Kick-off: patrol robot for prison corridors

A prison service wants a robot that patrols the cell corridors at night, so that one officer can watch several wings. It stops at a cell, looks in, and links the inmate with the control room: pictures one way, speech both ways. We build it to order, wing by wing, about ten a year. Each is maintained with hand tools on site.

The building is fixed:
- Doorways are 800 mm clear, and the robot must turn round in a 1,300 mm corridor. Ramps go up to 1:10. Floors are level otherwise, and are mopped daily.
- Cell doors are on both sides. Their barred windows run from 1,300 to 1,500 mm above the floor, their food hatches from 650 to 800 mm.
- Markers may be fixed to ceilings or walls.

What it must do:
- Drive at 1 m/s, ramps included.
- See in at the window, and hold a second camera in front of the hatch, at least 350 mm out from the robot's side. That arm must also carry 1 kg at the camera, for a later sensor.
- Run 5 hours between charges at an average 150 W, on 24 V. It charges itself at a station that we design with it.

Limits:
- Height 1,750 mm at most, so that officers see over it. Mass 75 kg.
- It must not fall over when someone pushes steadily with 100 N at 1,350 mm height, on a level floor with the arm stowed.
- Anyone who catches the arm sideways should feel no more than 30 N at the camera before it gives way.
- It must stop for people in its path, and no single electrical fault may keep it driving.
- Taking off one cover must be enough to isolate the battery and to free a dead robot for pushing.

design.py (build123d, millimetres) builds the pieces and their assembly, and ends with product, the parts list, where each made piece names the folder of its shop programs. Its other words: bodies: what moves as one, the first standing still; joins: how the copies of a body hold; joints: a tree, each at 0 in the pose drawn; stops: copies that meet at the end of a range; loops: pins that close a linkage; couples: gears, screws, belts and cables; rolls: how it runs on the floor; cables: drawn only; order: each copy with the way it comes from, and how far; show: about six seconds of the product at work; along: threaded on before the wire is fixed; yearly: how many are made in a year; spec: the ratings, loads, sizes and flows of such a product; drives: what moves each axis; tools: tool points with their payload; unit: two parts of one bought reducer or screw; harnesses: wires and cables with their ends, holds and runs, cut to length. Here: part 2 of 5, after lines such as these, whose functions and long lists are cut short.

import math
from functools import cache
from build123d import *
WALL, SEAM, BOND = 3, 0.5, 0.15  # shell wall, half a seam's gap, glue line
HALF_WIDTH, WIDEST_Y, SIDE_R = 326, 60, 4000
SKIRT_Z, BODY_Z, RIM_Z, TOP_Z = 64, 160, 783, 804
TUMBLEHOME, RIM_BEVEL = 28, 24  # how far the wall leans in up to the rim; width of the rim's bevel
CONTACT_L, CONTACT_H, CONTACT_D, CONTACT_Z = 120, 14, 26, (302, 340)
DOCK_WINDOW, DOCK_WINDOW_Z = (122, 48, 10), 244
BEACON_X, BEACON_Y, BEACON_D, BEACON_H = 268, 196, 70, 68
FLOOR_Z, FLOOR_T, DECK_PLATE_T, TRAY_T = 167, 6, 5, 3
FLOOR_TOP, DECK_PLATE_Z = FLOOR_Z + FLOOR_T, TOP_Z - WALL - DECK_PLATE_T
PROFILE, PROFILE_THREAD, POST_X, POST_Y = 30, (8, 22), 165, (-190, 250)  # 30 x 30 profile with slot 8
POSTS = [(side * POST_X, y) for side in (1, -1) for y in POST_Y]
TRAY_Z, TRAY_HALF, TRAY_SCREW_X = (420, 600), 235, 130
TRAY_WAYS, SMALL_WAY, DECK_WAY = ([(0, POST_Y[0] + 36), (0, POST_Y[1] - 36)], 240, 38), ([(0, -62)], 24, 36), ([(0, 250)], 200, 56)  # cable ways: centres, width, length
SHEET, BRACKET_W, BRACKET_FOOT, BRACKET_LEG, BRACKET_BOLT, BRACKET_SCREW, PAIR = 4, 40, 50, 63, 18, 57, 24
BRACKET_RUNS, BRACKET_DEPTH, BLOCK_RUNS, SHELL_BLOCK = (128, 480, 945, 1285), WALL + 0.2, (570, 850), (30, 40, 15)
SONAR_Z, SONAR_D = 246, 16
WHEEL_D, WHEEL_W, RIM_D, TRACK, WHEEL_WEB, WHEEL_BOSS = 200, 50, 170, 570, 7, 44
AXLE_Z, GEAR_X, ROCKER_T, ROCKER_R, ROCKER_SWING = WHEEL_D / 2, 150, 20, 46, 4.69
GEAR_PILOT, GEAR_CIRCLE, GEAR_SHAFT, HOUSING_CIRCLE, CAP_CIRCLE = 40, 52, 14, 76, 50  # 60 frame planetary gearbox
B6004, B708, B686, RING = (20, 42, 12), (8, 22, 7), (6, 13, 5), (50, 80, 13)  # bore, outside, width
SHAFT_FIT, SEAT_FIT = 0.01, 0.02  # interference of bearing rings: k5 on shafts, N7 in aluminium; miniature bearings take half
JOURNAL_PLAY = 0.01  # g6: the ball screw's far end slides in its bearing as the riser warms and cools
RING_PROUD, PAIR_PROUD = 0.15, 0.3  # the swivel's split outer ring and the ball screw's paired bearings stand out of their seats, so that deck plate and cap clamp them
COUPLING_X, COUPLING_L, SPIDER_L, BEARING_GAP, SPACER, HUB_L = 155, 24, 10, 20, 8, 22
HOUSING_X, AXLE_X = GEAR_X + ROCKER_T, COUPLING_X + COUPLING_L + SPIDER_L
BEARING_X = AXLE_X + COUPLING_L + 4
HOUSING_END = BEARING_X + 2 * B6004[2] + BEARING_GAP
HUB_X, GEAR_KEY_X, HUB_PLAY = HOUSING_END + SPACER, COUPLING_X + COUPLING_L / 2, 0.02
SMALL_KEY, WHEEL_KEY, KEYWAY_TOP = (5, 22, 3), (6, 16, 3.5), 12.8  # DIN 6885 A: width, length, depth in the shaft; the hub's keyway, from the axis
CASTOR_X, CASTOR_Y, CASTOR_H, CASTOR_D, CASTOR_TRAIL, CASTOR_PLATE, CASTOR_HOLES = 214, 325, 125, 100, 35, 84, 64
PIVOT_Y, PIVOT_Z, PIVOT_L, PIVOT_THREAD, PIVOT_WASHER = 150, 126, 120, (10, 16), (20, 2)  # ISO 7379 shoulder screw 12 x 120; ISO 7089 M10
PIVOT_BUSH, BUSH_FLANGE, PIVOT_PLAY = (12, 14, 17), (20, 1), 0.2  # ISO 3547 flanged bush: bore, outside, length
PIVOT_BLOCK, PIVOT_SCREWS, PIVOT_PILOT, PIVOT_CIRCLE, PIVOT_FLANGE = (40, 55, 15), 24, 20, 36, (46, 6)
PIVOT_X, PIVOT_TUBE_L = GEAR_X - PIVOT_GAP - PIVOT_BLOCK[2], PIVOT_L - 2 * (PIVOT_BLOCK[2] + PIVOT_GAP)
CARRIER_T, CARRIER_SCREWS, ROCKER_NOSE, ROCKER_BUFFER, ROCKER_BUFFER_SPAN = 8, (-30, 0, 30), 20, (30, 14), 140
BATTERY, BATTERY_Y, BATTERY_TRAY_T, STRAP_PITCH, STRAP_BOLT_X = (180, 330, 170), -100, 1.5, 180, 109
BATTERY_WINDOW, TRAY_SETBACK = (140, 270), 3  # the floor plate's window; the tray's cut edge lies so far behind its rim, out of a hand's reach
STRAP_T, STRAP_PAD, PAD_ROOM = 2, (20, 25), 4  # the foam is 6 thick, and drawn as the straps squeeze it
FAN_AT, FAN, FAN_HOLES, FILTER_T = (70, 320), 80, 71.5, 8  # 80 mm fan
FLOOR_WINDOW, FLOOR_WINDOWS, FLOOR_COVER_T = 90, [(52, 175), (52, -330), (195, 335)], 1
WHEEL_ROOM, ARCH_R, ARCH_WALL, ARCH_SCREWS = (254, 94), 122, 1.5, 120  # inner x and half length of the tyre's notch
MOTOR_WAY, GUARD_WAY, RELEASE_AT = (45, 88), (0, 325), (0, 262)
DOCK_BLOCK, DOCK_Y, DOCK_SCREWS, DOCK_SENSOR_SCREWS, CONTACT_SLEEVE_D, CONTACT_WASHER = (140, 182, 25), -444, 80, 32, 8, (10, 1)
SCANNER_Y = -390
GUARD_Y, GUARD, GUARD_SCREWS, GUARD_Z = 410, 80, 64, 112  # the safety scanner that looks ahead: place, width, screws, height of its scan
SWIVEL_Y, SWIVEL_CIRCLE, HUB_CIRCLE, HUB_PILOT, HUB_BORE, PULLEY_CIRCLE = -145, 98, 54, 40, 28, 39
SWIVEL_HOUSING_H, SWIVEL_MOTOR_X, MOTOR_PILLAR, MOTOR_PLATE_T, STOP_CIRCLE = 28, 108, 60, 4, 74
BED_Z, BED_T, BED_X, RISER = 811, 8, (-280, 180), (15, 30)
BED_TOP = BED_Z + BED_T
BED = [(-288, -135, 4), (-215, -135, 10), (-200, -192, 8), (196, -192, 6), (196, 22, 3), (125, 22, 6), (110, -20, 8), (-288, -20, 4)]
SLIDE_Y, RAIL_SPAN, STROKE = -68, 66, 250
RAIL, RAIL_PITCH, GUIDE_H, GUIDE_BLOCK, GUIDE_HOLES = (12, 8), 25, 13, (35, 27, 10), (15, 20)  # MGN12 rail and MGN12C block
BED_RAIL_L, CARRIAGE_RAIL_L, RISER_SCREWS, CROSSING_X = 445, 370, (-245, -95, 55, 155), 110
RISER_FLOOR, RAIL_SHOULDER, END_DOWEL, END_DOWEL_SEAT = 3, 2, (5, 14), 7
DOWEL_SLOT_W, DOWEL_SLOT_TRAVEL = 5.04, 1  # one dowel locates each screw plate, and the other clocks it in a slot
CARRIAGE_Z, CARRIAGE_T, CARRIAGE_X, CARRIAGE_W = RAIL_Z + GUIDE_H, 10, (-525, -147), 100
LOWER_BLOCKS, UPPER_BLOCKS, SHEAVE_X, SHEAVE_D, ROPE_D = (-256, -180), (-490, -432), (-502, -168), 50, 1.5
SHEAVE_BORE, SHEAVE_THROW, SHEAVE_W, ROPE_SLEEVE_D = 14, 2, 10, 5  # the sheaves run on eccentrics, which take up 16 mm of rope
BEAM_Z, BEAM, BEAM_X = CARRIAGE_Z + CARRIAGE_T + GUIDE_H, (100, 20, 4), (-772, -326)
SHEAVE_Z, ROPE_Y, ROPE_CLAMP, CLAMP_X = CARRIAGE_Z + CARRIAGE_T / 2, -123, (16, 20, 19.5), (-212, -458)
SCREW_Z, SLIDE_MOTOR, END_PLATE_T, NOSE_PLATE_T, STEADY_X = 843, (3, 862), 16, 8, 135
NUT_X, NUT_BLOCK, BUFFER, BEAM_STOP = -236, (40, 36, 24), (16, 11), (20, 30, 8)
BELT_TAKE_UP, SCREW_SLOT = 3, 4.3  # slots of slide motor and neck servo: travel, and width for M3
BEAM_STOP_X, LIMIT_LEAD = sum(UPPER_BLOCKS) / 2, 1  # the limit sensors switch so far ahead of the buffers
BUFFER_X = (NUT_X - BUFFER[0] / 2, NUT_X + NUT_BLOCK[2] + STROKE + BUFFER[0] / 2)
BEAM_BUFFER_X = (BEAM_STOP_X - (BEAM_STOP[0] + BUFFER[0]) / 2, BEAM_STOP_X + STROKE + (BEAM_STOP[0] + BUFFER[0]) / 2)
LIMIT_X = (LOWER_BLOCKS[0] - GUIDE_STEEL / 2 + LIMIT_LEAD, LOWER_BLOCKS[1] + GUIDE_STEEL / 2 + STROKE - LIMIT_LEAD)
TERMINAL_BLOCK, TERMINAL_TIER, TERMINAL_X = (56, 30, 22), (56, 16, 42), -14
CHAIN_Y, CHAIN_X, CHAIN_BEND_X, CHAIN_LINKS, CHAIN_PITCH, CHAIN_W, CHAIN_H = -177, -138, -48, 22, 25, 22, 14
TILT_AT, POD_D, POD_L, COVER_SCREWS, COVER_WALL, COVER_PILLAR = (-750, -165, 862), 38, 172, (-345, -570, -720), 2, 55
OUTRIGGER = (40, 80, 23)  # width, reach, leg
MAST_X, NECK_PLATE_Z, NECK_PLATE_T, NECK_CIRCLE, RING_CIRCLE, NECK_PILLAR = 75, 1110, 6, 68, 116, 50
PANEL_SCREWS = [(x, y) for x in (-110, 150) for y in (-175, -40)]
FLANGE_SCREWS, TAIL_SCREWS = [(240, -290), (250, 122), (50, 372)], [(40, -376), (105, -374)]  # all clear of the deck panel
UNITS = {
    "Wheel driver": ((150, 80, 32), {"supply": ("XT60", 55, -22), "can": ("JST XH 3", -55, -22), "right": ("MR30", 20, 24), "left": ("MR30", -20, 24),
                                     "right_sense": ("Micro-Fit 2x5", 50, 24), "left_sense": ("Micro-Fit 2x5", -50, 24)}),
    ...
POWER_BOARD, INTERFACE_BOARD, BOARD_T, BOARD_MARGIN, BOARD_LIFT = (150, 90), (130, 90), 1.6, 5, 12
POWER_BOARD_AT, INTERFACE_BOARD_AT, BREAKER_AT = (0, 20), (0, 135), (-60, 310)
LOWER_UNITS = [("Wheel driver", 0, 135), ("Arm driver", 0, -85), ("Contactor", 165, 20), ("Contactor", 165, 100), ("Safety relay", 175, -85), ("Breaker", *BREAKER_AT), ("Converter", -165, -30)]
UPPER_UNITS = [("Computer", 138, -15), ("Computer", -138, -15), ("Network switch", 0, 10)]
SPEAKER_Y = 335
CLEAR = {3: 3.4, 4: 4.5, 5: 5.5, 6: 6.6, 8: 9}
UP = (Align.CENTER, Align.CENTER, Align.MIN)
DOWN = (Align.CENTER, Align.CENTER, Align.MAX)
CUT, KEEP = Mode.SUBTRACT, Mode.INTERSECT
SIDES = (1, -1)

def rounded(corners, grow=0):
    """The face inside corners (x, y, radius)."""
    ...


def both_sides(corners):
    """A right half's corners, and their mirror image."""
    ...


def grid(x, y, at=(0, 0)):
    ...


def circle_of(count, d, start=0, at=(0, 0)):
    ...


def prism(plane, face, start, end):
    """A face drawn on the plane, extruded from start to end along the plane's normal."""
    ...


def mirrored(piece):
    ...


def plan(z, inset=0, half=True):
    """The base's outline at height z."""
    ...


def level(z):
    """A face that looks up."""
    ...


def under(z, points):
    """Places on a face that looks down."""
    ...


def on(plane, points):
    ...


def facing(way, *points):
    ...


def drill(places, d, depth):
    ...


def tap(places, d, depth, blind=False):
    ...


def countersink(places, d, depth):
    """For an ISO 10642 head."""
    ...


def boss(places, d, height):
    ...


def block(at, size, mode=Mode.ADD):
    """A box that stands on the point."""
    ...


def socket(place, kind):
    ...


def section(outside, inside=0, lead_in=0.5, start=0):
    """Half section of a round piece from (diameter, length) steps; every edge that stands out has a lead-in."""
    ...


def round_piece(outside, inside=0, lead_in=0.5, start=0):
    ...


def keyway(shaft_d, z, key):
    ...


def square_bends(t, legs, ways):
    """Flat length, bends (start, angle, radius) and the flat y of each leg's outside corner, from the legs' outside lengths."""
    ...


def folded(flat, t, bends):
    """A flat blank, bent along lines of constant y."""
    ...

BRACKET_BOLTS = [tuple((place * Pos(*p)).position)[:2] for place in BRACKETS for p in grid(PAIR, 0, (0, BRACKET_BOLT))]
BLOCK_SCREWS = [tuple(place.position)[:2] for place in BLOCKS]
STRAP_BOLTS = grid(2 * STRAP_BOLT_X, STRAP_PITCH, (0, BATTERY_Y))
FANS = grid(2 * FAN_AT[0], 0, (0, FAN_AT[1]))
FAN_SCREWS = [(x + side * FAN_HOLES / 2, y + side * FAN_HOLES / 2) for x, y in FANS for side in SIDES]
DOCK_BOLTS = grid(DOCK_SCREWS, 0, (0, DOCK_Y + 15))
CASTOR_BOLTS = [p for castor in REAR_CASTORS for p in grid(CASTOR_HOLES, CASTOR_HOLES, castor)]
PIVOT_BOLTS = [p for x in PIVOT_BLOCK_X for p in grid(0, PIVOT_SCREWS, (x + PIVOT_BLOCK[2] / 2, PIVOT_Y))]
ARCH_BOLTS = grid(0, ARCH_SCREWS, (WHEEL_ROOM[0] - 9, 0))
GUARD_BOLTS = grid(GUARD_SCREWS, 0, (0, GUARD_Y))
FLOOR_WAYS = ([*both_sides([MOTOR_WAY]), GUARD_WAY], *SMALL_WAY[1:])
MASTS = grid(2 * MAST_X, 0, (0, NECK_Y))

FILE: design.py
SWIVEL, SWIVEL_MOTOR = (0, SWIVEL_Y), (SWIVEL_MOTOR_X, SWIVEL_Y)
MOTOR_PILLARS = grid(44, 84, SWIVEL_MOTOR)
TRAY_SCREWS = [(side * TRAY_SCREW_X, y) for y in POST_Y for side in SIDES]


def ears(unit, at=(0, 0)):
    size = UNITS[unit][0]
    return grid(size[0] + 12, size[1] - 30 if size[1] > 120 else 0, at)


def board_holes(size, at=(0, 0)):
    return [p for span in (size[0] - 2 * BOARD_MARGIN, 0) for p in grid(span, size[1] - 2 * BOARD_MARGIN, at)]


def windows(*openings):
    """Rounded openings (centres, width, height) in the sketch at hand."""
    for centres, w, h in openings:
        with Locations(*centres):
            RectangleRounded(w, h, min(w, h, 60) / 4, mode=CUT)


def make_floor_plate():
    top, (notch_x, notch_y) = level(FLOOR_T), WHEEL_ROOM
    with BuildPart() as part:
        with BuildSketch():
            add(plan(BODY_Z, 14, half=False))
            windows((grid(2 * notch_x + 100, 0), 100, 2 * notch_y), ([(0, BATTERY_Y)], *BATTERY_WINDOW), (both_sides(FLOOR_WINDOWS), FLOOR_WINDOW, FLOOR_WINDOW), FLOOR_WAYS)
            with Locations(*FANS):
                Circle(FAN / 2 - 2, mode=CUT)
        extrude(amount=FLOOR_T)
        drill(on(top, POSTS + CASTOR_BOLTS), CLEAR[8], FLOOR_T)
        countersink(on(top, both_sides(PIVOT_BOLTS)), 6, FLOOR_T)
        drill(on(top, BRACKET_BOLTS + BLOCK_SCREWS + GUARD_BOLTS), CLEAR[5], FLOOR_T)
        drill(on(top, DOCK_BOLTS), CLEAR[6], FLOOR_T)
        drill(on(top, [RELEASE_AT]), 22.3, FLOOR_T)
        tap(on(top, STRAP_BOLTS), 6, FLOOR_T)
        tap(on(top, FAN_SCREWS + both_sides(ARCH_BOLTS)), 4, FLOOR_T)
    return part.part


def make_floor_cover():
    with BuildPart() as part:
        with BuildSketch():
            RectangleRounded(FLOOR_WINDOW + 10, FLOOR_WINDOW + 10, 20)
        extrude(amount=FLOOR_COVER_T)
    return part.part


def make_battery_cover():
    """It closes the battery's window from below, against the mop."""
    with BuildPart() as part:
        with BuildSketch():
            RectangleRounded(BATTERY_WINDOW[0] + 10, BATTERY_WINDOW[1] + 10, 20)
        extrude(amount=FLOOR_COVER_T)
    return part.part


def make_wheel_arch():
    """It keeps the tyre's spray out of the electrical bay; the body shell closes its outer side."""
    inner, outer = WHEEL_ROOM[0], HALF_WIDTH - 8
    with BuildPart() as part:
        for x, r, mode in ((inner - ARCH_WALL, ARCH_R + ARCH_WALL, Mode.ADD), (inner, ARCH_R, CUT)):
            with BuildSketch(Plane.YZ.offset(x)):
                with Locations((0, AXLE_Z - FLOOR_TOP)):
                    Circle(r)
            extrude(amount=outer - x, mode=mode)
        split(bisect_by=Plane.XY)
        block((inner - 8, 0, 0), (16, ARCH_SCREWS + 16, 2.5))
        drill(on(level(2.5), ARCH_BOLTS), CLEAR[4], 2.5)
    return part.part


def make_deck_plate():
    top = level(DECK_PLATE_T)
    with BuildPart() as part:
        with BuildSketch():
            add(plan(RIM_Z, RIM_BEVEL + 6, half=False))
            windows((grid(200, 0, (0, 90)), 165, 200), DECK_WAY, ([(-150, -105)], 140, 90), (grid(180, 0, (0, -285)), 140, 100))
            with Locations(SWIVEL):
                Circle(36, mode=CUT)
        extrude(amount=DECK_PLATE_T)
        drill(on(top, POSTS + MASTS), CLEAR[8], DECK_PLATE_T)
        countersink(on(top, circle_of(6, SWIVEL_CIRCLE, 0, SWIVEL)), 5, DECK_PLATE_T)
        countersink(on(top, MOTOR_PILLARS), 4, DECK_PLATE_T)
        tap(on(top, both_sides(FLANGE_SCREWS + TAIL_SCREWS)), 3, DECK_PLATE_T)
        tap(on(top, PANEL_SCREWS + ears("Speaker", (0, SPEAKER_Y))), 4, DECK_PLATE_T)
    return part.part


def profile_section():
    with BuildSketch() as sketch:
        RectangleRounded(PROFILE, PROFILE, 2)
        with PolarLocations(0, 4):
            add(rounded(both_sides([(4.2, 6), (8.2, 10), (8.2, 12.8), (4.1, 12.8), (4.1, 16)])), mode=CUT)
        Circle(3.4, mode=CUT)
    return sketch.sketch


def frame_member(length, cross_holes=()):
    with BuildPart() as part:
        extrude(profile_section(), amount=length)
        tap([Pos(0, 0, length), *under(0, [(0, 0)])], *PROFILE_THREAD)
        if cross_holes:
            drill(cross_holes, CLEAR[8], PROFILE)
    return part.part


POST_HOLES = [place for z in TRAY_Z for place in facing((1, 0, 0), (PROFILE / 2, 0, z - FLOOR_TOP - PROFILE / 2)) + facing((0, 1, 0), (0, PROFILE / 2, z - FLOOR_TOP - 1.5 * PROFILE))]


def make_post():
    return frame_member(DECK_PLATE_Z - FLOOR_TOP, POST_HOLES)


def make_cross_rail():
    return frame_member(2 * POST_X - PROFILE)


def make_side_rail():
    return frame_member(POST_Y[1] - POST_Y[0] - PROFILE)


def make_mast_post():
    return frame_member(NECK_PLATE_Z - DECK_PLATE_Z - DECK_PLATE_T)


def tray(tail, nose, units, board, board_at, plain_holes=(), openings=()):
    inside, (rear, front) = POST_X - 20, POST_Y
    with BuildPart() as part:
        with BuildSketch():
            add(rounded(both_sides([*tail, (inside, rear - 15, 6), (inside, rear + 20, 4), (TRAY_HALF, rear + 45, 15), (TRAY_HALF, front - 70, 15), (inside, front - 20, 4), (inside, front + 15, 6), *nose])))
            windows(TRAY_WAYS, ([board_at], board[0] - 30, board[1] - 34), *openings)
        extrude(amount=TRAY_T)
        drill(on(level(TRAY_T), TRAY_SCREWS), CLEAR[6], TRAY_T)
        drill(on(level(TRAY_T), [p for unit, *at in units for p in ears(unit, at)]), 5.4, TRAY_T)  # for M4 clinch nuts
        drill(on(level(TRAY_T), board_holes(board, board_at)), 4.2, TRAY_T)
        if plain_holes:
            drill(on(level(TRAY_T), plain_holes), CLEAR[3], TRAY_T)
    return part.part


def make_lower_tray():
    tail, nose = [(36, SCANNER_Y - 32, 8), (40, -290, 60)], [(102, POST_Y[1] + 15, 6), (102, BREAKER_AT[1] + 36, 8)]
    return tray(tail, nose, LOWER_UNITS, POWER_BOARD, POWER_BOARD_AT, grid(40, 0, (0, SCANNER_Y)), [([(38, 304)], 104, 60), ([(-165, 105)], 110, 130)])


def make_upper_tray():
    return tray([], [], UPPER_UNITS, INTERFACE_BOARD, INTERFACE_BOARD_AT, openings=[SMALL_WAY, ([(x, y) for unit, x, y in UPPER_UNITS if unit == "Computer"], 110, 130)])


def shell_bracket_blank():
    length, bends, legs = square_bends(SHEET, (BRACKET_FOOT, BRACKET_LEG), (1,))
    with BuildSketch() as flat:
        RectangleRounded(BRACKET_W, length, 3, align=(Align.CENTER, Align.MIN))
        with Locations(*grid(PAIR, 0, (0, BRACKET_BOLT))):
            SlotOverall(9, CLEAR[5], rotation=90, mode=CUT)
    return flat.sketch, SHEET, bends


def make_shell_bracket():
    with BuildPart() as part:
        add(folded(*shell_bracket_blank()))
        tap(facing((0, 1, 0), *[(side * PAIR / 2, BRACKET_FOOT, BRACKET_SCREW) for side in SIDES]), 4, SHEET)
    return part.part


TRAY_LIP, BATTERY_TRAY_L, STRAP_FOOT = 25, BATTERY[1] + 6, 30


def battery_tray_blank():
    length, bends, legs = square_bends(BATTERY_TRAY_T, (TRAY_LIP, BATTERY_TRAY_L, TRAY_LIP), (1, 1))
    with BuildSketch() as flat:
        RectangleRounded(2 * STRAP_BOLT_X + 24, length, 4, align=(Align.CENTER, Align.MIN))
        windows(([(0, length / 2)], *(size + 2 * TRAY_SETBACK for size in BATTERY_WINDOW)))
        with Locations(*grid(2 * STRAP_BOLT_X, STRAP_PITCH, (0, length / 2))):
            Circle(CLEAR[6] / 2, mode=CUT)
    return flat.sketch, BATTERY_TRAY_T, bends


def make_battery_tray():
    return folded(*battery_tray_blank())


STRAP_SPAN = BATTERY[0] + 1 + 2 * STRAP_FOOT


def battery_strap_blank():
    length, bends, legs = square_bends(STRAP_T, (STRAP_FOOT, BATTERY[2] + PAD_ROOM + STRAP_T, STRAP_FOOT), (1, -1))
    with BuildSketch() as flat:
        RectangleRounded(25, length, 3, align=(Align.CENTER, Align.MIN))
        with Locations((0, STRAP_SPAN / 2 - STRAP_BOLT_X)):
            Circle(CLEAR[6] / 2 + 0.2, mode=CUT)
    return flat.sketch, STRAP_T, bends


def make_battery_strap():
    return folded(*battery_strap_blank())


def make_strap_pad():
    with BuildPart() as part:
        Box(*STRAP_PAD, PAD_ROOM, align=DOWN)
    return part.part


def make_shell_block():
    with BuildPart() as part:
        block((0, SHELL_BLOCK[1] / 2 - 10, 0), SHELL_BLOCK)
        tap([Pos(0, 0, SHELL_BLOCK[2])], 5, SHELL_BLOCK[2])
    return part.part


# ---------------------------------------------------------------- dock contacts
def make_dock_block():
    w, h, t = DOCK_BLOCK
    with BuildPart() as part:
        block((0, h / 2, 0), DOCK_BLOCK)
        drill(on(level(t), [p for z in CONTACT_Z for p in grid(DOCK_SCREWS, 0, (0, z - FLOOR_TOP))]), CONTACT_SLEEVE_D + 0.2, t)
        tap(on(level(t), grid(DOCK_SENSOR_SCREWS, 0, (0, DOCK_WINDOW_Z - FLOOR_TOP))), 3, 10, blind=True)
        drill([Pos(0, DOCK_WINDOW_Z - FLOOR_TOP, t)], 18, t)
        tap(facing((0, -1, 0), *[(side * DOCK_SCREWS / 2, 0, DOCK_BOLTS[0][1] - DOCK_Y) for side in SIDES]), 6, 16, blind=True)
    return part.part


def make_dock_contact():
    with BuildPart() as part:
        with BuildSketch():
            SlotOverall(CONTACT_L, CONTACT_H)
        extrude(amount=CONTACT_D)
        tap(on(level(CONTACT_D), grid(DOCK_SCREWS, 0)), 5, 12, blind=True)
    return part.part


def make_dock_window():
    with BuildPart() as part:
        with BuildSketch():
            RectangleRounded(*DOCK_WINDOW[:2], 4)
        extrude(amount=DOCK_WINDOW[2])
    return part.part


DOCK_SOCKET = (Pos(0, 0, DOCK_BLOCK[2] + 3), "JST PH 3")


def make_dock_sensor():
    with BuildPart() as part:
        revolve(section([(17.8, DOCK_BLOCK[2])]))
        with BuildSketch(level(DOCK_BLOCK[2] - 1)):
            SlotOverall(DOCK_SENSOR_SCREWS + 12, 22)
        extrude(amount=4)
        drill(on(level(DOCK_BLOCK[2] + 3), grid(DOCK_SENSOR_SCREWS, 0)), CLEAR[3], 4)
        socket(*DOCK_SOCKET)
    return part.part


# ---------------------------------------------------------------- wheel drive; round pieces lie along their own z
PIVOT = (PIVOT_Y, PIVOT_Z - AXLE_Z)  # from the axle


@cache
def make_right_rocker():
    """Its origin lies on the drive axle, and its x points ahead."""
    r, t, top = ROCKER_R, ROCKER_T, level(ROCKER_T)
    ledge, tip = CASTOR_H - AXLE_Z, CASTOR_Y + CASTOR_PLATE / 2
    with BuildPart() as part:
        with BuildSketch():
            add(rounded([(-r, -r, r - 1), (25, -r, r - 1), (60, ledge - ROCKER_NOSE, 30), (tip, ledge - ROCKER_NOSE, 4), (tip, ledge, 2), (tip - 102, ledge, 12), (tip - 124, r, 8), (-r, r, r - 1)]))
            Circle(GEAR_PILOT / 2, mode=CUT)
        extrude(amount=t)
        drill(on(top, circle_of(4, GEAR_CIRCLE, 45)), CLEAR[5], t)
        drill(on(top, circle_of(4, GEAR_CIRCLE, 45)), 9.5, 8)
        tap(on(top, circle_of(4, HOUSING_CIRCLE)), 6, t)
        drill(on(top, [PIVOT]), PIVOT_PILOT, t)
        tap(on(top, circle_of(4, PIVOT_CIRCLE, 45, PIVOT)), 5, t)
        drill(on(top, [(PIVOT_Y + x, PIVOT[1]) for x in (-76, -44, 44, 76)]), 22, t)
        tap(facing((0, 1, 0), *[(CASTOR_Y + y, ledge, t / 2) for y in CARRIER_SCREWS]), 6, ROCKER_NOSE)
    return part.part


def make_left_rocker():
    return mirrored(make_right_rocker())


def make_pivot_tube():
    """It holds the rocker's two bushes far apart, under the wheels' load."""
    with BuildPart() as part:
        revolve(section([(PIVOT_PILOT - 0.04, ROCKER_T), PIVOT_FLANGE, (26, PIVOT_TUBE_L - ROCKER_T - PIVOT_FLANGE[1])], PIVOT_BUSH[1]))
        drill(on(level(ROCKER_T + PIVOT_FLANGE[1]), circle_of(4, PIVOT_CIRCLE, 45)), CLEAR[5], PIVOT_FLANGE[1])
    return part.part


def make_pivot_bush():
    bore, outside, length = PIVOT_BUSH
    return round_piece([BUSH_FLANGE, (outside + 2 * SEAT_FIT, length - BUSH_FLANGE[1])], bore + 0.02, 0.3, -BUSH_FLANGE[1])


def make_pivot_block():
    (w, h, t), rise = PIVOT_BLOCK, FLOOR_Z - PIVOT_Z
    with BuildPart() as part:
        block((0, rise - h / 2, 0), PIVOT_BLOCK)
        drill([Pos(0, 0, t)], PIVOT_BUSH[0], t)
        tap(facing((0, 1, 0), *[(side * PIVOT_SCREWS / 2, rise, t / 2) for side in SIDES]), 6, 16, blind=True)
    return part.part


def make_pivot_screw():
    with BuildPart() as part:
        revolve(section([PIVOT_THREAD, (PIVOT_BUSH[0] - 0.04, PIVOT_L), (18, 9)], 0, 0.3, -PIVOT_THREAD[1]))
        hex_socket(PIVOT_L + 9, 6, 5)
    return part.part


def make_axle_housing():
    length, inner = HOUSING_END - HOUSING_X, BEARING_X - HOUSING_X
    with BuildPart() as part:
        revolve(section([(GEAR_PILOT - 0.04, 4), (90, 8), (58, length - 8)], [(36, inner + 4), (B6004[1] - SEAT_FIT, length - inner)], start=-4))
        drill(on(level(8), circle_of(4, HOUSING_CIRCLE)), CLEAR[6], 8)
        tap(on(level(length), circle_of(4, CAP_CIRCLE, 45)), 3, 7, blind=True)
    return part.part


def bearing_cap(outside, inside, holes):
    with BuildPart() as part:
        with BuildSketch():
            Circle(outside / 2)
            Circle(inside / 2, mode=CUT)
        extrude(amount=3)
        drill(on(level(3), circle_of(4, holes, 45)), CLEAR[3], 3)
    return part.part


def make_axle_cap():
    return bearing_cap(60, 37, CAP_CIRCLE)


AXLE_KEYS = [(GEAR_SHAFT, COUPLING_L / 2, SMALL_KEY), (B6004[0], HUB_X + HUB_L / 2 - AXLE_X - 1, WHEEL_KEY)]  # shaft, z, key
AXLE_THREAD = (12, 1.75, HUB_X + HUB_L + 2 - AXLE_X, HUB_X + HUB_L + 20 - AXLE_X)  # d, pitch, from, to


def make_axle():
    with BuildPart() as part:
        revolve(section([(GEAR_SHAFT - HUB_PLAY, COUPLING_L), (26, BEARING_X - AXLE_X - COUPLING_L), (B6004[0] + SHAFT_FIT, HUB_X + HUB_L - 1 - BEARING_X), (9.4, 3), (12, 18)]))
        for shaft, z, key in AXLE_KEYS:
            keyway(shaft, z, key)
    return part.part


def make_inner_spacer():
    return round_piece([(26, BEARING_GAP)], 20.2)


def make_outer_spacer():
    return round_piece([(41.8, BEARING_GAP)], 36)


def make_hub_spacer():
    return round_piece([(26, SPACER)], 20.2)


RIM_INSIDE, RIM_INSET = RIM_D - 10, HUB_X - (TRACK - WHEEL_W) / 2


def wheel_blank():
    return round_piece([(RIM_D, WHEEL_W), (RIM_D + 4, 2)], [(RIM_INSIDE, RIM_INSET), (B6004[0], HUB_L), (RIM_INSIDE, WHEEL_W + 2 - RIM_INSET - HUB_L)], start=-RIM_INSET)


def make_wheel():
    with BuildPart() as part:
        add(wheel_blank())
        revolve(section([(RIM_INSIDE, HUB_L - WHEEL_WEB)], WHEEL_BOSS, 0), mode=CUT)
        block((KEYWAY_TOP / 2, 0, 0), (KEYWAY_TOP, WHEEL_KEY[0], HUB_L), CUT)
    return part.part


def make_tyre():
    with BuildPart() as part:
        revolve(section([(WHEEL_D, WHEEL_W)], RIM_D + BOND, 0))
        fillet(part.edges().filter_by(GeomType.CIRCLE).group_by(SortBy.RADIUS)[-1], 6)
    return part.part


def parallel_key(key):
    with BuildPart() as part:
        with BuildSketch(Plane((0, 0, 0), x_dir=(0, 0, 1), z_dir=(1, 0, 0))):
            SlotOverall(key[1], key[0])
        extrude(amount=key[0])
    return part.part


def make_coupling_key():
    return parallel_key(SMALL_KEY)


def make_wheel_key():
    return parallel_key(WHEEL_KEY)


def sectors(count, width, start, z, height):
    for k in range(count):
        revolve(section([(30, height)], 16, 0, z).rotate(Axis.Z, start + 360 * k / count - width / 2), revolution_arc=width)


HUB_SCREW = facing((0, 1, 0), (0, 15, COUPLING_L / 2))


def make_coupling_hub():
    with BuildPart() as part:
        revolve(section([(30, COUPLING_L)], GEAR_SHAFT, 0))
        sectors(2, 60, 45, COUPLING_L, SPIDER_L - 0.5)
        block((4.65, 0, 0), (9.3, SMALL_KEY[0], COUPLING_L + 1.5), CUT)
        tap(HUB_SCREW, 4, 9)
    return part.part


def make_coupling_spider():
    with BuildPart() as part:
        revolve(section([(16, 8)], 8, 0, 1))
        sectors(4, 30, 0, 0, SPIDER_L)
    return part.part


GEARBOX_L, MOTOR_L, BRAKE_L, ENCODER_L = 55, 50, 25, 15
MOTOR_LEADS = {"motor": (40, -GEARBOX_L - MOTOR_L / 2), "brake": (28, -GEARBOX_L - MOTOR_L - BRAKE_L / 2), "encoder": (23, -GEARBOX_L - MOTOR_L - BRAKE_L - ENCODER_L / 2)}  # radius, z
GLAND, RELEASE_R, RELEASE_L = (10, 5), 33, 16  # the sealed outlet of each lead; where the release cable enters the brake's yoke


def gland(name):
    r, z = MOTOR_LEADS[name]
    boss(facing((1, 0, 0), (r - 2, 0, z)), GLAND[0], GLAND[1] + 2)


def make_wheel_gearbox():
    with BuildPart() as part:
        revolve(section([(60, GEARBOX_L), (GEAR_PILOT - 0.04, 3)], [(0, GEARBOX_L - 20), (17.1, 23)], start=-GEARBOX_L))
        tap(on(level(0), circle_of(4, GEAR_CIRCLE, 45)), 5, 10)
    return part.part


def make_gearbox_shaft():
    with BuildPart() as part:
        revolve(section([(17, 20 + COUPLING_X - GEAR_X), (GEAR_SHAFT - HUB_PLAY, COUPLING_L)], start=-20))
        keyway(GEAR_SHAFT, GEAR_KEY_X - GEAR_X, SMALL_KEY)
    return part.part


def make_wheel_motor():
    with BuildPart() as part:
        revolve(section([(80, MOTOR_L)], 0, 2, -GEARBOX_L - MOTOR_L))
        gland("motor")
    return part.part


def make_wheel_brake():
    with BuildPart() as part:
        revolve(section([(56, BRAKE_L)], 0, 1, -GEARBOX_L - MOTOR_L - BRAKE_L))
        gland("brake")
        z = MOTOR_LEADS["brake"][1]
        block((0, 0, z - 6), (14, 2 * RELEASE_R + 10, 12))
        boss(facing((1, 0, 0), *[(0, side * RELEASE_R, z) for side in SIDES]), 8, RELEASE_L)
    return part.part


def make_wheel_encoder():
    with BuildPart() as part:
        revolve(section([(46, ENCODER_L)], 0, 1, -GEARBOX_L - MOTOR_L - BRAKE_L - ENCODER_L))
        gland("encoder")
    return part.part


# ---------------------------------------------------------------- castors
CARRIER_BOLTS = [(GEAR_X + ROCKER_T / 2 - CASTOR_X, y) for y in CARRIER_SCREWS]
CASTOR_SPACER = (20, 5)  # tube: outside, wall


def make_castor_carrier():
    half = CASTOR_PLATE / 2 + 2
    with BuildPart() as part:
        with BuildSketch():
            add(rounded([(GEAR_X - CASTOR_X, -half, 6), (half, -half, 10), (half, half, 10), (GEAR_X - CASTOR_X, half, 6)]))
            Circle(22, mode=CUT)
        extrude(amount=CARRIER_T)
        countersink(on(level(CARRIER_T), CARRIER_BOLTS), 6, CARRIER_T)
        tap(on(level(CARRIER_T), grid(CASTOR_HOLES, CASTOR_HOLES)), 8, CARRIER_T)
    return part.part


def make_castor_spacer():
    d, wall = CASTOR_SPACER
    return round_piece([(d, FLOOR_Z - CASTOR_H)], d - 2 * wall, 0)


def make_castor_plate():
    with BuildPart() as part:
        with BuildSketch(level(CASTOR_H)):
            RectangleRounded(CASTOR_PLATE, CASTOR_PLATE, 8)
        extrude(amount=-4)
        revolve(section([(20, 5), (56, 8)], 0, 0, CASTOR_H - 17))
        drill(on(level(CASTOR_H), grid(CASTOR_HOLES, CASTOR_HOLES)), CLEAR[8], 4)
    return part.part


def make_castor_fork():
    crown = CASTOR_H - 12
    cheek = [(-CASTOR_TRAIL - 14, CASTOR_D / 2 - 12, 10), (-CASTOR_TRAIL + 10, CASTOR_D / 2 - 12, 10), (24, crown - 2), (-26, crown - 2)]
    with BuildPart() as part:
        revolve(section([(68, 6)], 20.1, 0, crown - 6))
        for x in (-21, 18):
            add(prism(Plane.YZ, rounded(cheek), x, x + 3))
        boss(facing((1, 0, 0), (-23.5, -CASTOR_TRAIL, CASTOR_D / 2)), 10, 47)
    return part.part


def make_castor_wheel():
    with BuildPart() as part:
        revolve(section([(28, 1.8), (CASTOR_D, 32), (28, 1.8)], 10.1, 0, -17.8))
        fillet(part.edges().filter_by(GeomType.CIRCLE).group_by(SortBy.RADIUS)[-1], 8)
    return part.part


# ---------------------------------------------------------------- electrical units
def port(unit, name):
    size, ports = UNITS[unit]
    kind, x, y, *turn = ports[name]
    return Location((x, y, size[2]), (0, 0, sum(turn))), kind


def cased_unit(unit, fins=0):
    (w, d, h), ports = UNITS[unit]
    with BuildPart() as part:
        with BuildSketch():
            RectangleRounded(w, d, 3)
        extrude(amount=h)
        with BuildSketch():
            RectangleRounded(w + 22, d - 8, 3)
        extrude(amount=2)
        drill(on(level(2), ears(unit)), CLEAR[4], 2)
        if fins:
            with Locations((0, 30, h)):
                with GridLocations(w / (fins + 1), 0, fins, 1):
                    Box(w / (fins + 1) - 3, d, 12, align=DOWN, mode=CUT)
        for name in ports:
            socket(*port(unit, name))
    return part.part


BATTERY_SOCKET = (Plane((-60, BATTERY[1] / 2, 130), x_dir=(1, 0, 0), z_dir=(0, 1, 0)).location, "XT90")
BATTERY_SWITCH = (Pos(120, 0, 0) * BATTERY_SOCKET[0], "JST XH 2")
SCANNER_SOCKET = (Plane((0, 30, 18), x_dir=(1, 0, 0), z_dir=(0, 1, 0)).location, "JST XH 6")
SONAR_RISE = SONAR_Z - FLOOR_TOP - BRACKET_SCREW
SONAR_SOCKET = (Plane((0, -12, SONAR_RISE), x_dir=(1, 0, 0), z_dir=(0, -1, 0)).location, "JST PH 4")


def make_battery():
    with BuildPart() as part:
        Box(*BATTERY, align=UP)
        fillet(part.edges(), 5)
        socket(*BATTERY_SOCKET)
        socket(*BATTERY_SWITCH)
    return part.part


def make_laser_scanner():
    with BuildPart() as part:
        with BuildSketch():
            RectangleRounded(60, 60, 6)
        extrude(amount=42)
        revolve(section([(48, 26), (52, 8)], 0, 2, 42))
        socket(*SCANNER_SOCKET)
        tap(under(0, grid(40, 0)), 3, 7)
    return part.part


GUARD_LEAD = (0, GUARD / 2 + GLAND[1], 32)


def make_safety_scanner():
    with BuildPart() as part:
        with BuildSketch():
            RectangleRounded(GUARD, GUARD, 8)
        extrude(amount=FLOOR_Z - GUARD_Z - 13)
        revolve(section([(66, 26), (72, 10)], 0, 2, FLOOR_Z - GUARD_Z - 13))
        boss(facing((0, -1, 0), GUARD_LEAD), *GLAND)
        tap(under(0, grid(GUARD_SCREWS, 0)), 5, 9)
    return part.part


def make_sonar():
    """Its origin lies between its screws, on the bracket's inner face; it looks toward +y."""
    with BuildPart() as part:
        block((0, -2, -6), (44, 4, 14))
        block((0, -6, 6), (44, 12, 20))
        eyes = [(side * PAIR / 2, 0, SONAR_RISE) for side in SIDES]
        boss(facing((0, 1, 0), *eyes), SONAR_D, SHEET - 0.8)
        drill(facing((0, 1, 0), *[(x, SHEET - 0.8, z) for x, y, z in eyes]), SONAR_D - 4, 0.8)
        drill(facing((0, 1, 0), *[(x, 0, 0) for x, y, z in eyes]), CLEAR[4], 4)
        socket(*SONAR_SOCKET)
    return part.part


def make_fan():
    with BuildPart() as part:
        with BuildSketch():
            RectangleRounded(FAN, FAN, 4)
            Circle(FAN / 2 - 2, mode=CUT)
            Circle(16)
        extrude(amount=25)
        for z in (0, 23):
            with BuildSketch(level(z)):
                with GridLocations(9, 0, 9, 1):
                    Rectangle(2, FAN - 2)
            extrude(amount=2)
        drill(on(level(25), grid(FAN_HOLES, FAN_HOLES)), CLEAR[4], 25)
    return part.part


def make_fan_filter():
    with BuildPart() as part:
        revolve(section([(FAN + 6, FILTER_T)], [(FAN - 4, 2), (0, FILTER_T - 2)], 0))
        with BuildSketch(level(FILTER_T)):
            Circle(FAN / 2 - 2)
            with GridLocations(18, 0, 4, 1):
                Rectangle(2, FAN, mode=CUT)
        extrude(amount=-2, mode=CUT)
    return part.part


def circuit_board(size):
    with BuildPart() as part:
        with BuildSketch():
            Rectangle(*size)
            with Locations(*board_holes(size)):
                Circle(1.6, mode=CUT)
        extrude(amount=BOARD_T)
    return part.part


def make_power_board():
    return circuit_board(POWER_BOARD)


def make_interface_board():
    return circuit_board(INTERFACE_BOARD)


BEACON_SOCKET = (Plane((3 - BEACON_D / 2, 0, 9), x_dir=(0, 1, 0), z_dir=(-1, 0, 0)).location, "JST PH 2")


def make_beacon():
    with BuildPart() as part:
        Cylinder(BEACON_D / 2, BEACON_H, align=UP)
        fillet(part.edges().sort_by(Axis.Z)[-1], 10)
        for z in range(14, 55, 10):
            revolve(section([(BEACON_D + 2, 1.2)], BEACON_D - 1.2, 0, z), mode=CUT)
        tap(under(0, grid(0, 30, (-16, 0))), 3, 8)
        socket(*BEACON_SOCKET)
    return part.part


CONTROL_SOCKET = (Location((0, 0, -35), (180, 0, 0)), "JST XH 4")


def panel_control(head):
    with BuildPart() as part:
        revolve(section([(20, 17), (22, 18), *head], 0, 1, -35))
        socket(*CONTROL_SOCKET)
    return part.part


def make_stop_button():
    return panel_control([(29, 5), (22, 6), (40, 11)])


def make_reset_button():
    return panel_control([(29, 5), (20, 3)])


RELEASE_SWITCH, RELEASE_FLANGE = (30, 24, 18), (29, 5)  # the contact block stands on the flange
RELEASE_SOCKET = (Plane((RELEASE_SWITCH[0] / 2, 0, RELEASE_FLANGE[1] + RELEASE_SWITCH[2] / 2), x_dir=(0, 1, 0), z_dir=(1, 0, 0)).location, "JST XH 4")


def make_brake_release():
    """Pulled and turned, it holds both wheel brakes off, so that a dead robot can be pushed; its contacts then open both stop channels."""
    with BuildPart() as part:
        revolve(section([(14, 12), (22, 18), RELEASE_FLANGE, (12, 50), (40, 12)], 0, 1, -30))
        block((0, 0, RELEASE_FLANGE[1]), RELEASE_SWITCH)
        socket(*RELEASE_SOCKET)
    return part.part


def make_key_switch():
    with BuildPart() as part:
        add(panel_control([(29, 5), (18, 5)]))
        block((0, 0, 3), (2, 9, 7), CUT)
    return part.part


# ---------------------------------------------------------------- swivel
STOP_PINS = [p for angle in (-109, 109) for p in circle_of(1, STOP_CIRCLE, angle)]  # they are met 3 degrees beyond each end of the range
HOME_X, NUT_D, FLAT_DEPTH = 36, 22, 0.5
SLIDE_FLANGE, SWIVEL_FLANGE = (6, 16, 3, 26), (10, 22, 4, 34)  # shaft, pilot, screws and their circle
SWIVEL_TEETH, SWIVEL_BELT, SWIVEL_KEY, SWIVEL_KEY_Z = (60, 20), (5, 15), (3, 20, 1.8), 24  # HTD 5M, 15 wide; DIN 6885 A
PULLEYS = {"Motor pulley": (32, 6), "Screw pulley": (32, 6), "Servo pulley": (40, 8), "Neck pulley": (40, 20)}  # HTD 3M: teeth, bore
STOP_PIN, STOP_SEAT, HOME_PIN, PULLEY_W, PULLEY_H, RING_SHOULDER = (10, 16), 10.5, (8, 12), 17, 38, 57


def make_swivel_housing():
    top = SWIVEL_HOUSING_H - RING_PROUD
    with BuildPart() as part:
        revolve(section([(112, top)], [(60, SWIVEL_HOUSING_H - RING[2] - 1), (72, 1), (RING[1] - SEAT_FIT, RING[2] - RING_PROUD)]))
        tap(on(level(top), circle_of(6, SWIVEL_CIRCLE)), 5, 13, blind=True)
        drill(under(0, STOP_PINS), STOP_PIN[0], STOP_SEAT)
    return part.part


HUB_Z = DECK_PLATE_Z - RING[2] + 0.5

def make_swivel_hub():
    top = BED_Z - HUB_Z
    with BuildPart() as part:
        revolve(section([(RING[0] + SHAFT_FIT, RING[2] - 0.5), (RING_SHOULDER, 2), (68, BED_Z - DECK_PLATE_Z - 2), (HUB_PILOT - 0.3, 3)], HUB_BORE))
        tap(on(level(top), circle_of(4, HUB_CIRCLE, 45)), 5, 9.5, blind=True)
        tap(under(0, circle_of(4, PULLEY_CIRCLE)), 4, 10, blind=True)
    return part.part


def over_teeth(teeth, pitch=3):
    """Outside diameter of an HTD pulley."""
    return round(teeth * pitch / math.pi - {3: 0.76, 5: 1.14}[pitch], 2)


def make_swivel_pulley():
    with BuildPart() as part:
        revolve(section([(over_teeth(SWIVEL_TEETH[0], SWIVEL_BELT[0]), PULLEY_W), (RING_SHOULDER, PULLEY_H - PULLEY_W)], HUB_BORE, 0))
        drill(on(level(PULLEY_H), circle_of(4, PULLEY_CIRCLE)), CLEAR[4], PULLEY_H)
        drill([Pos(0, -STOP_CIRCLE / 2, PULLEY_W)], STOP_PIN[0], STOP_SEAT)
        drill([Pos(HOME_X, 0, PULLEY_W)], HOME_PIN[0], PULLEY_W)  # at 1.5 mm the home sensor sees this steel pin, and not the aluminium
    return part.part


def pulley(teeth, bore):
    """Flanged, with a set screw in its hub; the belt's middle lies at z = 14."""
    d = over_teeth(teeth)
    with BuildPart() as part:
        revolve(section([(bore + 11, 8), (d + 4, 1), (d, 10), (d + 4, 1)], bore, 0))
        tap(facing((1, 0, 0), (bore / 2 + 6, 0, 4)), 4, 7.5)
    return part.part


CLUTCH_SCREW = facing((0, 1, 0), (0, SWIVEL_FLANGE[0] / 2 + 6, 4))


def make_swivel_pinion():
    """A flanged pulley between the linings of a slip hub, with the hub's disc springs and ring nut on top; the belt's middle lies at z = 17."""
    d, bore = over_teeth(SWIVEL_TEETH[1], SWIVEL_BELT[0]), SWIVEL_FLANGE[0]
    with BuildPart() as part:
        revolve(section([(bore + 12, 8), (d + 4, 1), (d, SWIVEL_BELT[1] + 1), (d + 4, 1), (30, 5), (24, 5)], bore, 0))
        block((3.2, 0, 0), (6.4, SWIVEL_KEY[0], 40), CUT)
        tap(CLUTCH_SCREW, 4, 7.5)
    return part.part


def make_swivel_motor_shaft():
    with BuildPart() as part:
        revolve(section([(SWIVEL_FLANGE[0], 15 + SWIVEL_KEY_Z + SWIVEL_KEY[1] / 2 + 2)], 0, 0.5, -15))
        keyway(SWIVEL_FLANGE[0], SWIVEL_KEY_Z, SWIVEL_KEY)
    return part.part


def belt(teeth_a, teeth_b, distance, pitch=3, width=9):
    ra, rb = over_teeth(teeth_a, pitch) / 2, over_teeth(teeth_b, pitch) / 2
    cos = (ra - rb) / distance
    sin = math.sqrt(1 - cos * cos)
    with BuildPart() as part:
        with BuildSketch():
            for more, mode in ((1.5, Mode.ADD), (0, CUT)):
                a, b = ra + more, rb + more
                with BuildLine():
                    first = ThreePointArc((a * cos, a * sin), (-a, 0), (a * cos, -a * sin))
                    second = ThreePointArc((distance + b * cos, -b * sin), (distance + b, 0), (distance + b * cos, b * sin))
                    Line(first @ 1, second @ 0)
                    Line(second @ 1, first @ 0)
                make_face(mode=mode)
        extrude(amount=width / 2, both=True)
    return part.part


def flatted_shaft(d, inside, length):
    """A motor's shaft, with a flat for the pulley's set screw."""
    with BuildPart() as part:
        revolve(section([(d, inside + length)], 0, 0.3, -inside))
        block((d / 2, 0, length - 20), (1, d, 20), CUT)
    return part.part


def can_socket(length):
    return Location((0, 0, -length), (180, 0, 0)), "JST XH 6"


def can_motor(cans, flange, socket_at):
    """A round motor behind its flange at z = 0."""
    (shaft, pilot, screw, circle), length = flange, sum(can[1] for can in cans)
    with BuildPart() as part:
        revolve(section([*cans, (pilot - 0.04, 2)], [(0, length - 15), (shaft + 0.1, 17)], start=-length))
        tap(on(level(0), circle_of(4, circle, 45)), screw, 2 * screw)
        socket(*socket_at)
    return part.part


SWIVEL_SOCKET = (Plane((-15, 0, -77), x_dir=(0, 1, 0), z_dir=(-1, 0, 0)).location, "Micro-Fit 2x4")
SLIDE_SOCKET = can_socket(132)


def make_swivel_motor():
    return can_motor([(30, 14), (34, 18), (30, 40), (42, 48)], SWIVEL_FLANGE, SWIVEL_SOCKET)  # encoder, brake, motor, gearhead


def make_slide_motor():
    return can_motor([(32, 22), (28, 4), (36, 106)], SLIDE_FLANGE, SLIDE_SOCKET)


def make_swivel_motor_plate():
    reach = HOME_X - SWIVEL_MOTOR_X
    with BuildPart() as part:
        with BuildSketch():
            add(rounded([(34, -52, 6), (34, 52, 6), (-34, 52, 6), (reach - 10, 10, 6), (reach - 10, -10, 6), (-34, -52, 6)]))
            Circle(SWIVEL_FLANGE[1] / 2 + 0.1, mode=CUT)
            with Locations(*grid(44, 84)):
                SlotOverall(9, CLEAR[4], mode=CUT)
        extrude(amount=MOTOR_PLATE_T)
        countersink(on(level(MOTOR_PLATE_T), circle_of(4, SWIVEL_FLANGE[3], 45)), SWIVEL_FLANGE[2], MOTOR_PLATE_T)
        drill([Pos(reach, 0, MOTOR_PLATE_T)], 8.4, MOTOR_PLATE_T)
    return part.part


def make_home_sensor():
    return round_piece([(8, 32)])


# ---------------------------------------------------------------- slide
RAIL_YS = [SLIDE_Y - RAIL_SPAN / 2, SLIDE_Y + RAIL_SPAN / 2]
RISER_FACE_Y, BEAM_FACE_Y = RAIL_YS[0] - RISER[0] / 2, SLIDE_Y - BEAM[0] / 2
END_SCREWS, END_DOWELS = ([(y - SLIDE_Y, BED_TOP + z - SCREW_Z) for y in RAIL_YS for z in heights] for heights in ((5, 18), (11.5,)))  # about the ball screw
LIMIT_SCREW, TERMINAL_SCREWS = 12, [(-TERMINAL_BLOCK[0] / 2 - 5, z) for z in (9, 19)]  # x from the sensing spot; x and z from the block's middle and the bed
BEAM_STOP_SCREWS = grid(0, 16, (BEAM_STOP_X, SLIDE_Y))
SHEAVE_SCREW_X = (SHEAVE_X[0] - SHEAVE_THROW, SHEAVE_X[1] + SHEAVE_THROW)  # the eccentrics are drawn with all their take-up to come
MOTOR_OFFSET = (SLIDE_MOTOR[0] - SLIDE_Y, SLIDE_MOTOR[1] - SCREW_Z)
MOTOR_SCREWS = circle_of(4, SLIDE_FLANGE[3], 45, MOTOR_OFFSET)
MOTOR_SLOTS = [([MOTOR_OFFSET], SLIDE_FLANGE[1] + 0.1, BELT_TAKE_UP), (MOTOR_SCREWS, SCREW_SLOT, BELT_TAKE_UP)]  # centres, width, travel
DOWEL_SLOT = (END_DOWELS[1:], DOWEL_SLOT_W, DOWEL_SLOT_TRAVEL)
CARRIAGE_RAIL_X = CARRIAGE_X[0] + 4
NUT_SCREWS = grid(0, 28, (NUT_X + NUT_BLOCK[2] / 2, SLIDE_Y))
STEADY_SCREWS = grid(0, 20, (STEADY_X + 3, SLIDE_MOTOR[0]))
OUTRIGGER_Y, OUTRIGGER_Z, OUTRIGGER_SCREW = BEAM_FACE_Y + BEAM[2] + SHEET - OUTRIGGER[1], BEAM_Z + BEAM[1] + 2 * SHEET + 1, 15
CLAMP_SCREW, ROPE_SCREWS, ROPE_BORE = 8, (-4, 4), ROPE_SLEEVE_D + 0.1  # from the rope to the clamp's fixing screw; its set screws
ROPE_HOLE = facing((1, 0, 0), (ROPE_CLAMP[0] / 2, CLAMP_SCREW, 5))


def rail_holes(length, start=0, every=1):
    return [start + x for x in range(10, length, RAIL_PITCH * every)]


def block_holes(xs):
    return [p for x in xs for y in RAIL_YS for p in grid(*GUIDE_HOLES, (x, y))]


def make_bed():
    with BuildPart() as part:
        with BuildSketch():
            add(rounded(BED))
            with Locations(SWIVEL):
                Circle(HUB_PILOT / 2, mode=CUT)
            windows(([(-170, SLIDE_Y), (-45, SLIDE_Y), (116, SLIDE_Y)], 110, 46))
        extrude(amount=BED_T)
        countersink(on(level(BED_T), circle_of(4, HUB_CIRCLE, 45, SWIVEL)), 5, BED_T)
        countersink(under(0, [(x, y) for x in RISER_SCREWS for y in RAIL_YS]), 5, BED_T)
        countersink(under(0, STEADY_SCREWS), 3, BED_T)
        tap(on(level(BED_T), [(x, SLIDE_Y) for x in BUFFER_X]), 4, BED_T)
        tap([Pos(CHAIN_X + CHAIN_PITCH / 2, CHAIN_Y, BED_T)], 3, BED_T)
    return part.part


def make_riser():
    """One channel carries both rails; the near one lies against a shoulder, and the far one is set from it."""
    (w, h), middle, length = RISER, sum(BED_X) / 2, BED_X[1] - BED_X[0]
    half, walls = (RAIL_SPAN + w) / 2, [side * RAIL_SPAN / 2 for side in SIDES]
    with BuildPart() as part:
        block((middle, 0, 0), (length, 2 * half, h + RAIL_SHOULDER))
        block((middle, (w - RAIL[0]) / 2, h), (length, 2 * half, RAIL_SHOULDER), CUT)
        block((middle, 0, RISER_FLOOR), (length, RAIL_SPAN - w, h), CUT)
        drill([Pos(x, 0, RISER_FLOOR) for x in BUFFER_X], BUFFER[0] + 2, RISER_FLOOR)
        tap([Pos(x, y, h) for x in rail_holes(BED_RAIL_L, BED_X[0], 2) for y in walls], 3, 7, blind=True)
        tap(under(0, [(x, y) for x in RISER_SCREWS for y in walls]), 5, 10, blind=True)
        for way, x in zip((-1, 1), BED_X):
            screws, dowels = (facing((way, 0, 0), *[(x, y, z + SCREW_Z - BED_TOP) for y, z in spots]) for spots in (END_SCREWS, END_DOWELS))
            tap(screws, 4, 10.5, blind=True)
            drill(dowels, END_DOWEL[0], END_DOWEL_SEAT + 1)
        tap(facing((0, -1, 0), (CLAMP_X[0], -half, SHEAVE_Z - SHEAVE_D / 2 - CLAMP_SCREW - BED_TOP)), 4, w)
        tap(facing((0, -1, 0), *[(x + LIMIT_SCREW, -half, h - 4) for x in LIMIT_X]), 3, 8, blind=True)
        tap(facing((0, 1, 0), *[(TERMINAL_X + x, half, z) for x, z in TERMINAL_SCREWS]), 3, 8, blind=True)
        drill(facing((0, -1, 0), (CROSSING_X, -half, 9.5)), 12, 2 * half)
    return part.part


def guide_rail(length):
    with BuildPart() as part:
        block((length / 2, 0, 0), (length, *RAIL))
        for side in SIDES:
            block((length / 2, side * RAIL[0] / 2, 4.5), (length, 2, 2), CUT)
        holes = [Pos(x, 0, RAIL[1]) for x in rail_holes(length)]
        drill(holes, 3.5, RAIL[1])
        drill(holes, 6, 4.5)
    return part.part


def make_guide_block():
    """It stands on the rail's foot."""
    with BuildPart() as part:
        block((0, 0, GUIDE_H - GUIDE_BLOCK[2]), GUIDE_BLOCK)
        block((0, 0, 0), (GUIDE_BLOCK[0], RAIL[0] + 0.1, RAIL[1] + 0.05), CUT)
        for side in SIDES:
            block((0, side * RAIL[0] / 2, 4.55), (GUIDE_BLOCK[0], 1.9, 1.9))
        tap(on(level(GUIDE_H), grid(*GUIDE_HOLES)), 3, 3.5)
    return part.part


def slots(*kinds):
    """Slots along x (centres, width, travel) in the sketch at hand."""
    for centres, width, travel in kinds:
        with Locations(*centres):
            SlotCenterToCenter(travel, width, mode=CUT)


def make_end_plate():
    low, (my, mz), top = BED_TOP - SCREW_Z, MOTOR_OFFSET, level(END_PLATE_T)
    with BuildPart() as part:
        with BuildSketch():
            add(rounded([(-44, low), (my + 19, low), (my + 19, mz + 20, 6), (my - 22, mz + 20, 8), (my - 36, 28, 10), (-44, 28, 4)]))
            slots(*MOTOR_SLOTS, DOWEL_SLOT)  # the motor slides to tension the belt
        extrude(amount=END_PLATE_T)
        drill(on(top, [(0, 0)]), 18, END_PLATE_T)
        drill(on(top, [(0, 0)]), B708[1] - SEAT_FIT / 2, 2 * B708[2] - PAIR_PROUD)
        drill(on(top, END_DOWELS[:1]), END_DOWEL[0], END_PLATE_T)
        drill(on(top, END_SCREWS), CLEAR[4], END_PLATE_T)
        tap(on(top, circle_of(4, 30, 45)), 3, 7, blind=True)
    return part.part


def make_screw_cap():
    return bearing_cap(40, 19, 30)


def make_motor_steady():
    low = BED_TOP - SLIDE_MOTOR[1]
    with BuildPart() as part:
        with BuildSketch():
            add(rounded([(-16, low), (16, low), (25, -8, 20), (25, 16, 20), (2, 26, 15), (-8, 38, 3), (-17, 38, 3), (-26, -8, 20)]))
            SlotCenterToCenter(BELT_TAKE_UP, 36.3, mode=CUT)
        extrude(amount=6)
        tap(facing((0, -1, 0), (10, low, 3), (-10, low, 3)), 3, 9, blind=True)
    return part.part


def make_nose_plate():
    top = level(NOSE_PLATE_T)
    with BuildPart() as part:
        with BuildSketch():
            add(rounded(both_sides([(43, BED_TOP - SCREW_Z), (43, 13, 4)])))
            slots(DOWEL_SLOT)
        extrude(amount=NOSE_PLATE_T)
        drill(on(top, [(0, 0)]), 11, NOSE_PLATE_T)
        drill(on(top, [(0, 0)]), B686[1] - SEAT_FIT / 2, B686[2])
        drill(on(top, END_SCREWS), CLEAR[4], NOSE_PLATE_T)
        drill(on(top, END_DOWELS[:1]), END_DOWEL[0], NOSE_PLATE_T)
    return part.part


JOURNAL_X, SLIDE_PULLEY_X = BED_X[1] + END_PLATE_T + PAIR_PROUD - 2 * B708[2], BED_X[1] + END_PLATE_T + 7


def make_ball_screw():
    """The pulley's seat lies under the root of the M8 x 1 thread, so that the lock nut passes it."""
    seat = PULLEYS["Screw pulley"][1]
    with BuildPart() as part:
        revolve(section([(B686[0] - JOURNAL_PLAY, 7), (12, JOURNAL_X - BED_X[0] - 1), (B708[0] + SHAFT_FIT / 2, SLIDE_PULLEY_X - JOURNAL_X), (seat, 20)], 0, 0.3, BED_X[0] - 6))
        block((seat / 2, 0, SLIDE_PULLEY_X), (2 * FLAT_DEPTH, seat, 20), CUT)
    return part.part


def make_ball_nut():
    with BuildPart() as part:
        revolve(section([(NUT_D - 0.04, NUT_BLOCK[2]), (40, 6)], 12.1, 0))
        block((0, 0, 0), (40, 23, 40), KEEP)
        drill(on(level(NUT_BLOCK[2] + 6), grid(31, 0)), CLEAR[4], 6)
    return part.part


def make_nut_block():
    w, h, t = NUT_BLOCK
    rise = CARRIAGE_Z - SCREW_Z
    with BuildPart() as part:
        block((0, rise - h / 2, 0), NUT_BLOCK)
        drill([Pos(0, 0, t)], NUT_D, t)
        tap(on(level(t), grid(31, 0)), 4, 8, blind=True)
        tap(facing((0, 1, 0), (14, rise, t / 2), (-14, rise, t / 2)), 4, 8, blind=True)
    return part.part


def make_carriage():
    top = level(CARRIAGE_T)
    with BuildPart() as part:
        with BuildSketch():
            with Locations((sum(CARRIAGE_X) / 2, SLIDE_Y)):
                RectangleRounded(CARRIAGE_X[1] - CARRIAGE_X[0], CARRIAGE_W, 3)
        extrude(amount=CARRIAGE_T)
        drill(on(top, [(x, SLIDE_Y) for x in range(-445, -260, 45)]), 34, CARRIAGE_T)
        tap(on(top, [(x, SLIDE_Y) for x in BEAM_BUFFER_X]), 4, CARRIAGE_T)
        drill(on(top, block_holes(LOWER_BLOCKS)), CLEAR[3], CARRIAGE_T)
        drill(on(top, block_holes(LOWER_BLOCKS)), 6.5, 3)
        drill(on(top, NUT_SCREWS), CLEAR[4], CARRIAGE_T)
        tap(on(top, [(x, y) for x in rail_holes(CARRIAGE_RAIL_L, CARRIAGE_RAIL_X, 2) for y in RAIL_YS]), 3, CARRIAGE_T)
        tap(facing((0, -1, 0), *[(x, SLIDE_Y - CARRIAGE_W / 2, CARRIAGE_T / 2) for x in SHEAVE_SCREW_X]), 5, 11.5, blind=True)
    return part.part


def make_sheave():
    return round_piece([(SHEAVE_BORE + 8, 1.4), (SHEAVE_D + 3, 2.5), (SHEAVE_D - ROPE_D, 2), (SHEAVE_D + 3, 3.9)], SHEAVE_BORE, 0.3, 0.1)


ECCENTRIC_HEAD = (20, 5)
ECCENTRIC_HOLE = [Pos(-SHEAVE_THROW, 0, SHEAVE_W + ECCENTRIC_HEAD[1])], CLEAR[5], SHEAVE_W + ECCENTRIC_HEAD[1]
TOMMY_HOLE = facing((1, 0, 0), (ECCENTRIC_HEAD[0] / 2, 0, SHEAVE_W + ECCENTRIC_HEAD[1] / 2)), 2.5, 6


def eccentric_blank():
    return round_piece([(SHEAVE_BORE - 0.1, SHEAVE_W), ECCENTRIC_HEAD])


def make_sheave_eccentric():
    """A pin in its head turns it until the rope is taut; its screw then clamps it."""
    with BuildPart() as part:
        add(eccentric_blank())
        drill(*ECCENTRIC_HOLE)
        drill(*TOMMY_HOLE)
    return part.part


def make_beam_stop():
    with BuildPart() as part:
        block((BEAM_STOP_X, SLIDE_Y, 0), BEAM_STOP)
        tap(on(level(BEAM_STOP[2]), BEAM_STOP_SCREWS), 5, BEAM_STOP[2])
    return part.part


def make_rope_clamp():
    """The rope runs along x, 5 from one face; the set screws bear on a sleeve that is swaged onto it. The origin is on the fixing screw."""
    w, h, t = ROPE_CLAMP
    with BuildPart() as part:
        block((0, h / 2 - 5, 0), ROPE_CLAMP)
        drill([Pos(0, 0, t)], CLEAR[4], t)
        drill(ROPE_HOLE, ROPE_BORE, w)
        tap(facing((0, 1, 0), *[(x, h - 5, 5) for x in ROPE_SCREWS]), 4, h - 5 - CLAMP_SCREW)
    return part.part


def chain_pins():
    """Each link's first pin (x, z) and heading: along the bed, round a half circle, and back onto the outrigger."""
    r = (OUTRIGGER_Z - BED_TOP) / 2

    def point(run):
        angle = min(max(run / r, 0), math.pi)
        return Vector(CHAIN_BEND_X + min(run, 0) + r * math.sin(angle) - max(run - math.pi * r, 0), BED_TOP + CHAIN_H / 2 + r - r * math.cos(angle))

    run, links = CHAIN_X - CHAIN_BEND_X, []
    for _ in range(CHAIN_LINKS):
        pin = point(run)
        while (short := CHAIN_PITCH - (way := point(run) - pin).length) > 1e-4:
            run += short
        links.append((pin.X, pin.Y, abs(math.degrees(math.atan2(way.Y, way.X)))))
    return links


LINKS = chain_pins()
LINK_BENDS = [round(link[2] - before[2], 3) for before, link in zip(LINKS, LINKS[1:-1])]
OUTRIGGER_X = (LINKS[-1][0] - CHAIN_PITCH / 2, TILT_AT[0])
OUTRIGGER_SCREWS = [(x + side * 12, BEAM_FACE_Y, OUTRIGGER_Z - OUTRIGGER_SCREW) for x in OUTRIGGER_X for side in SIDES]
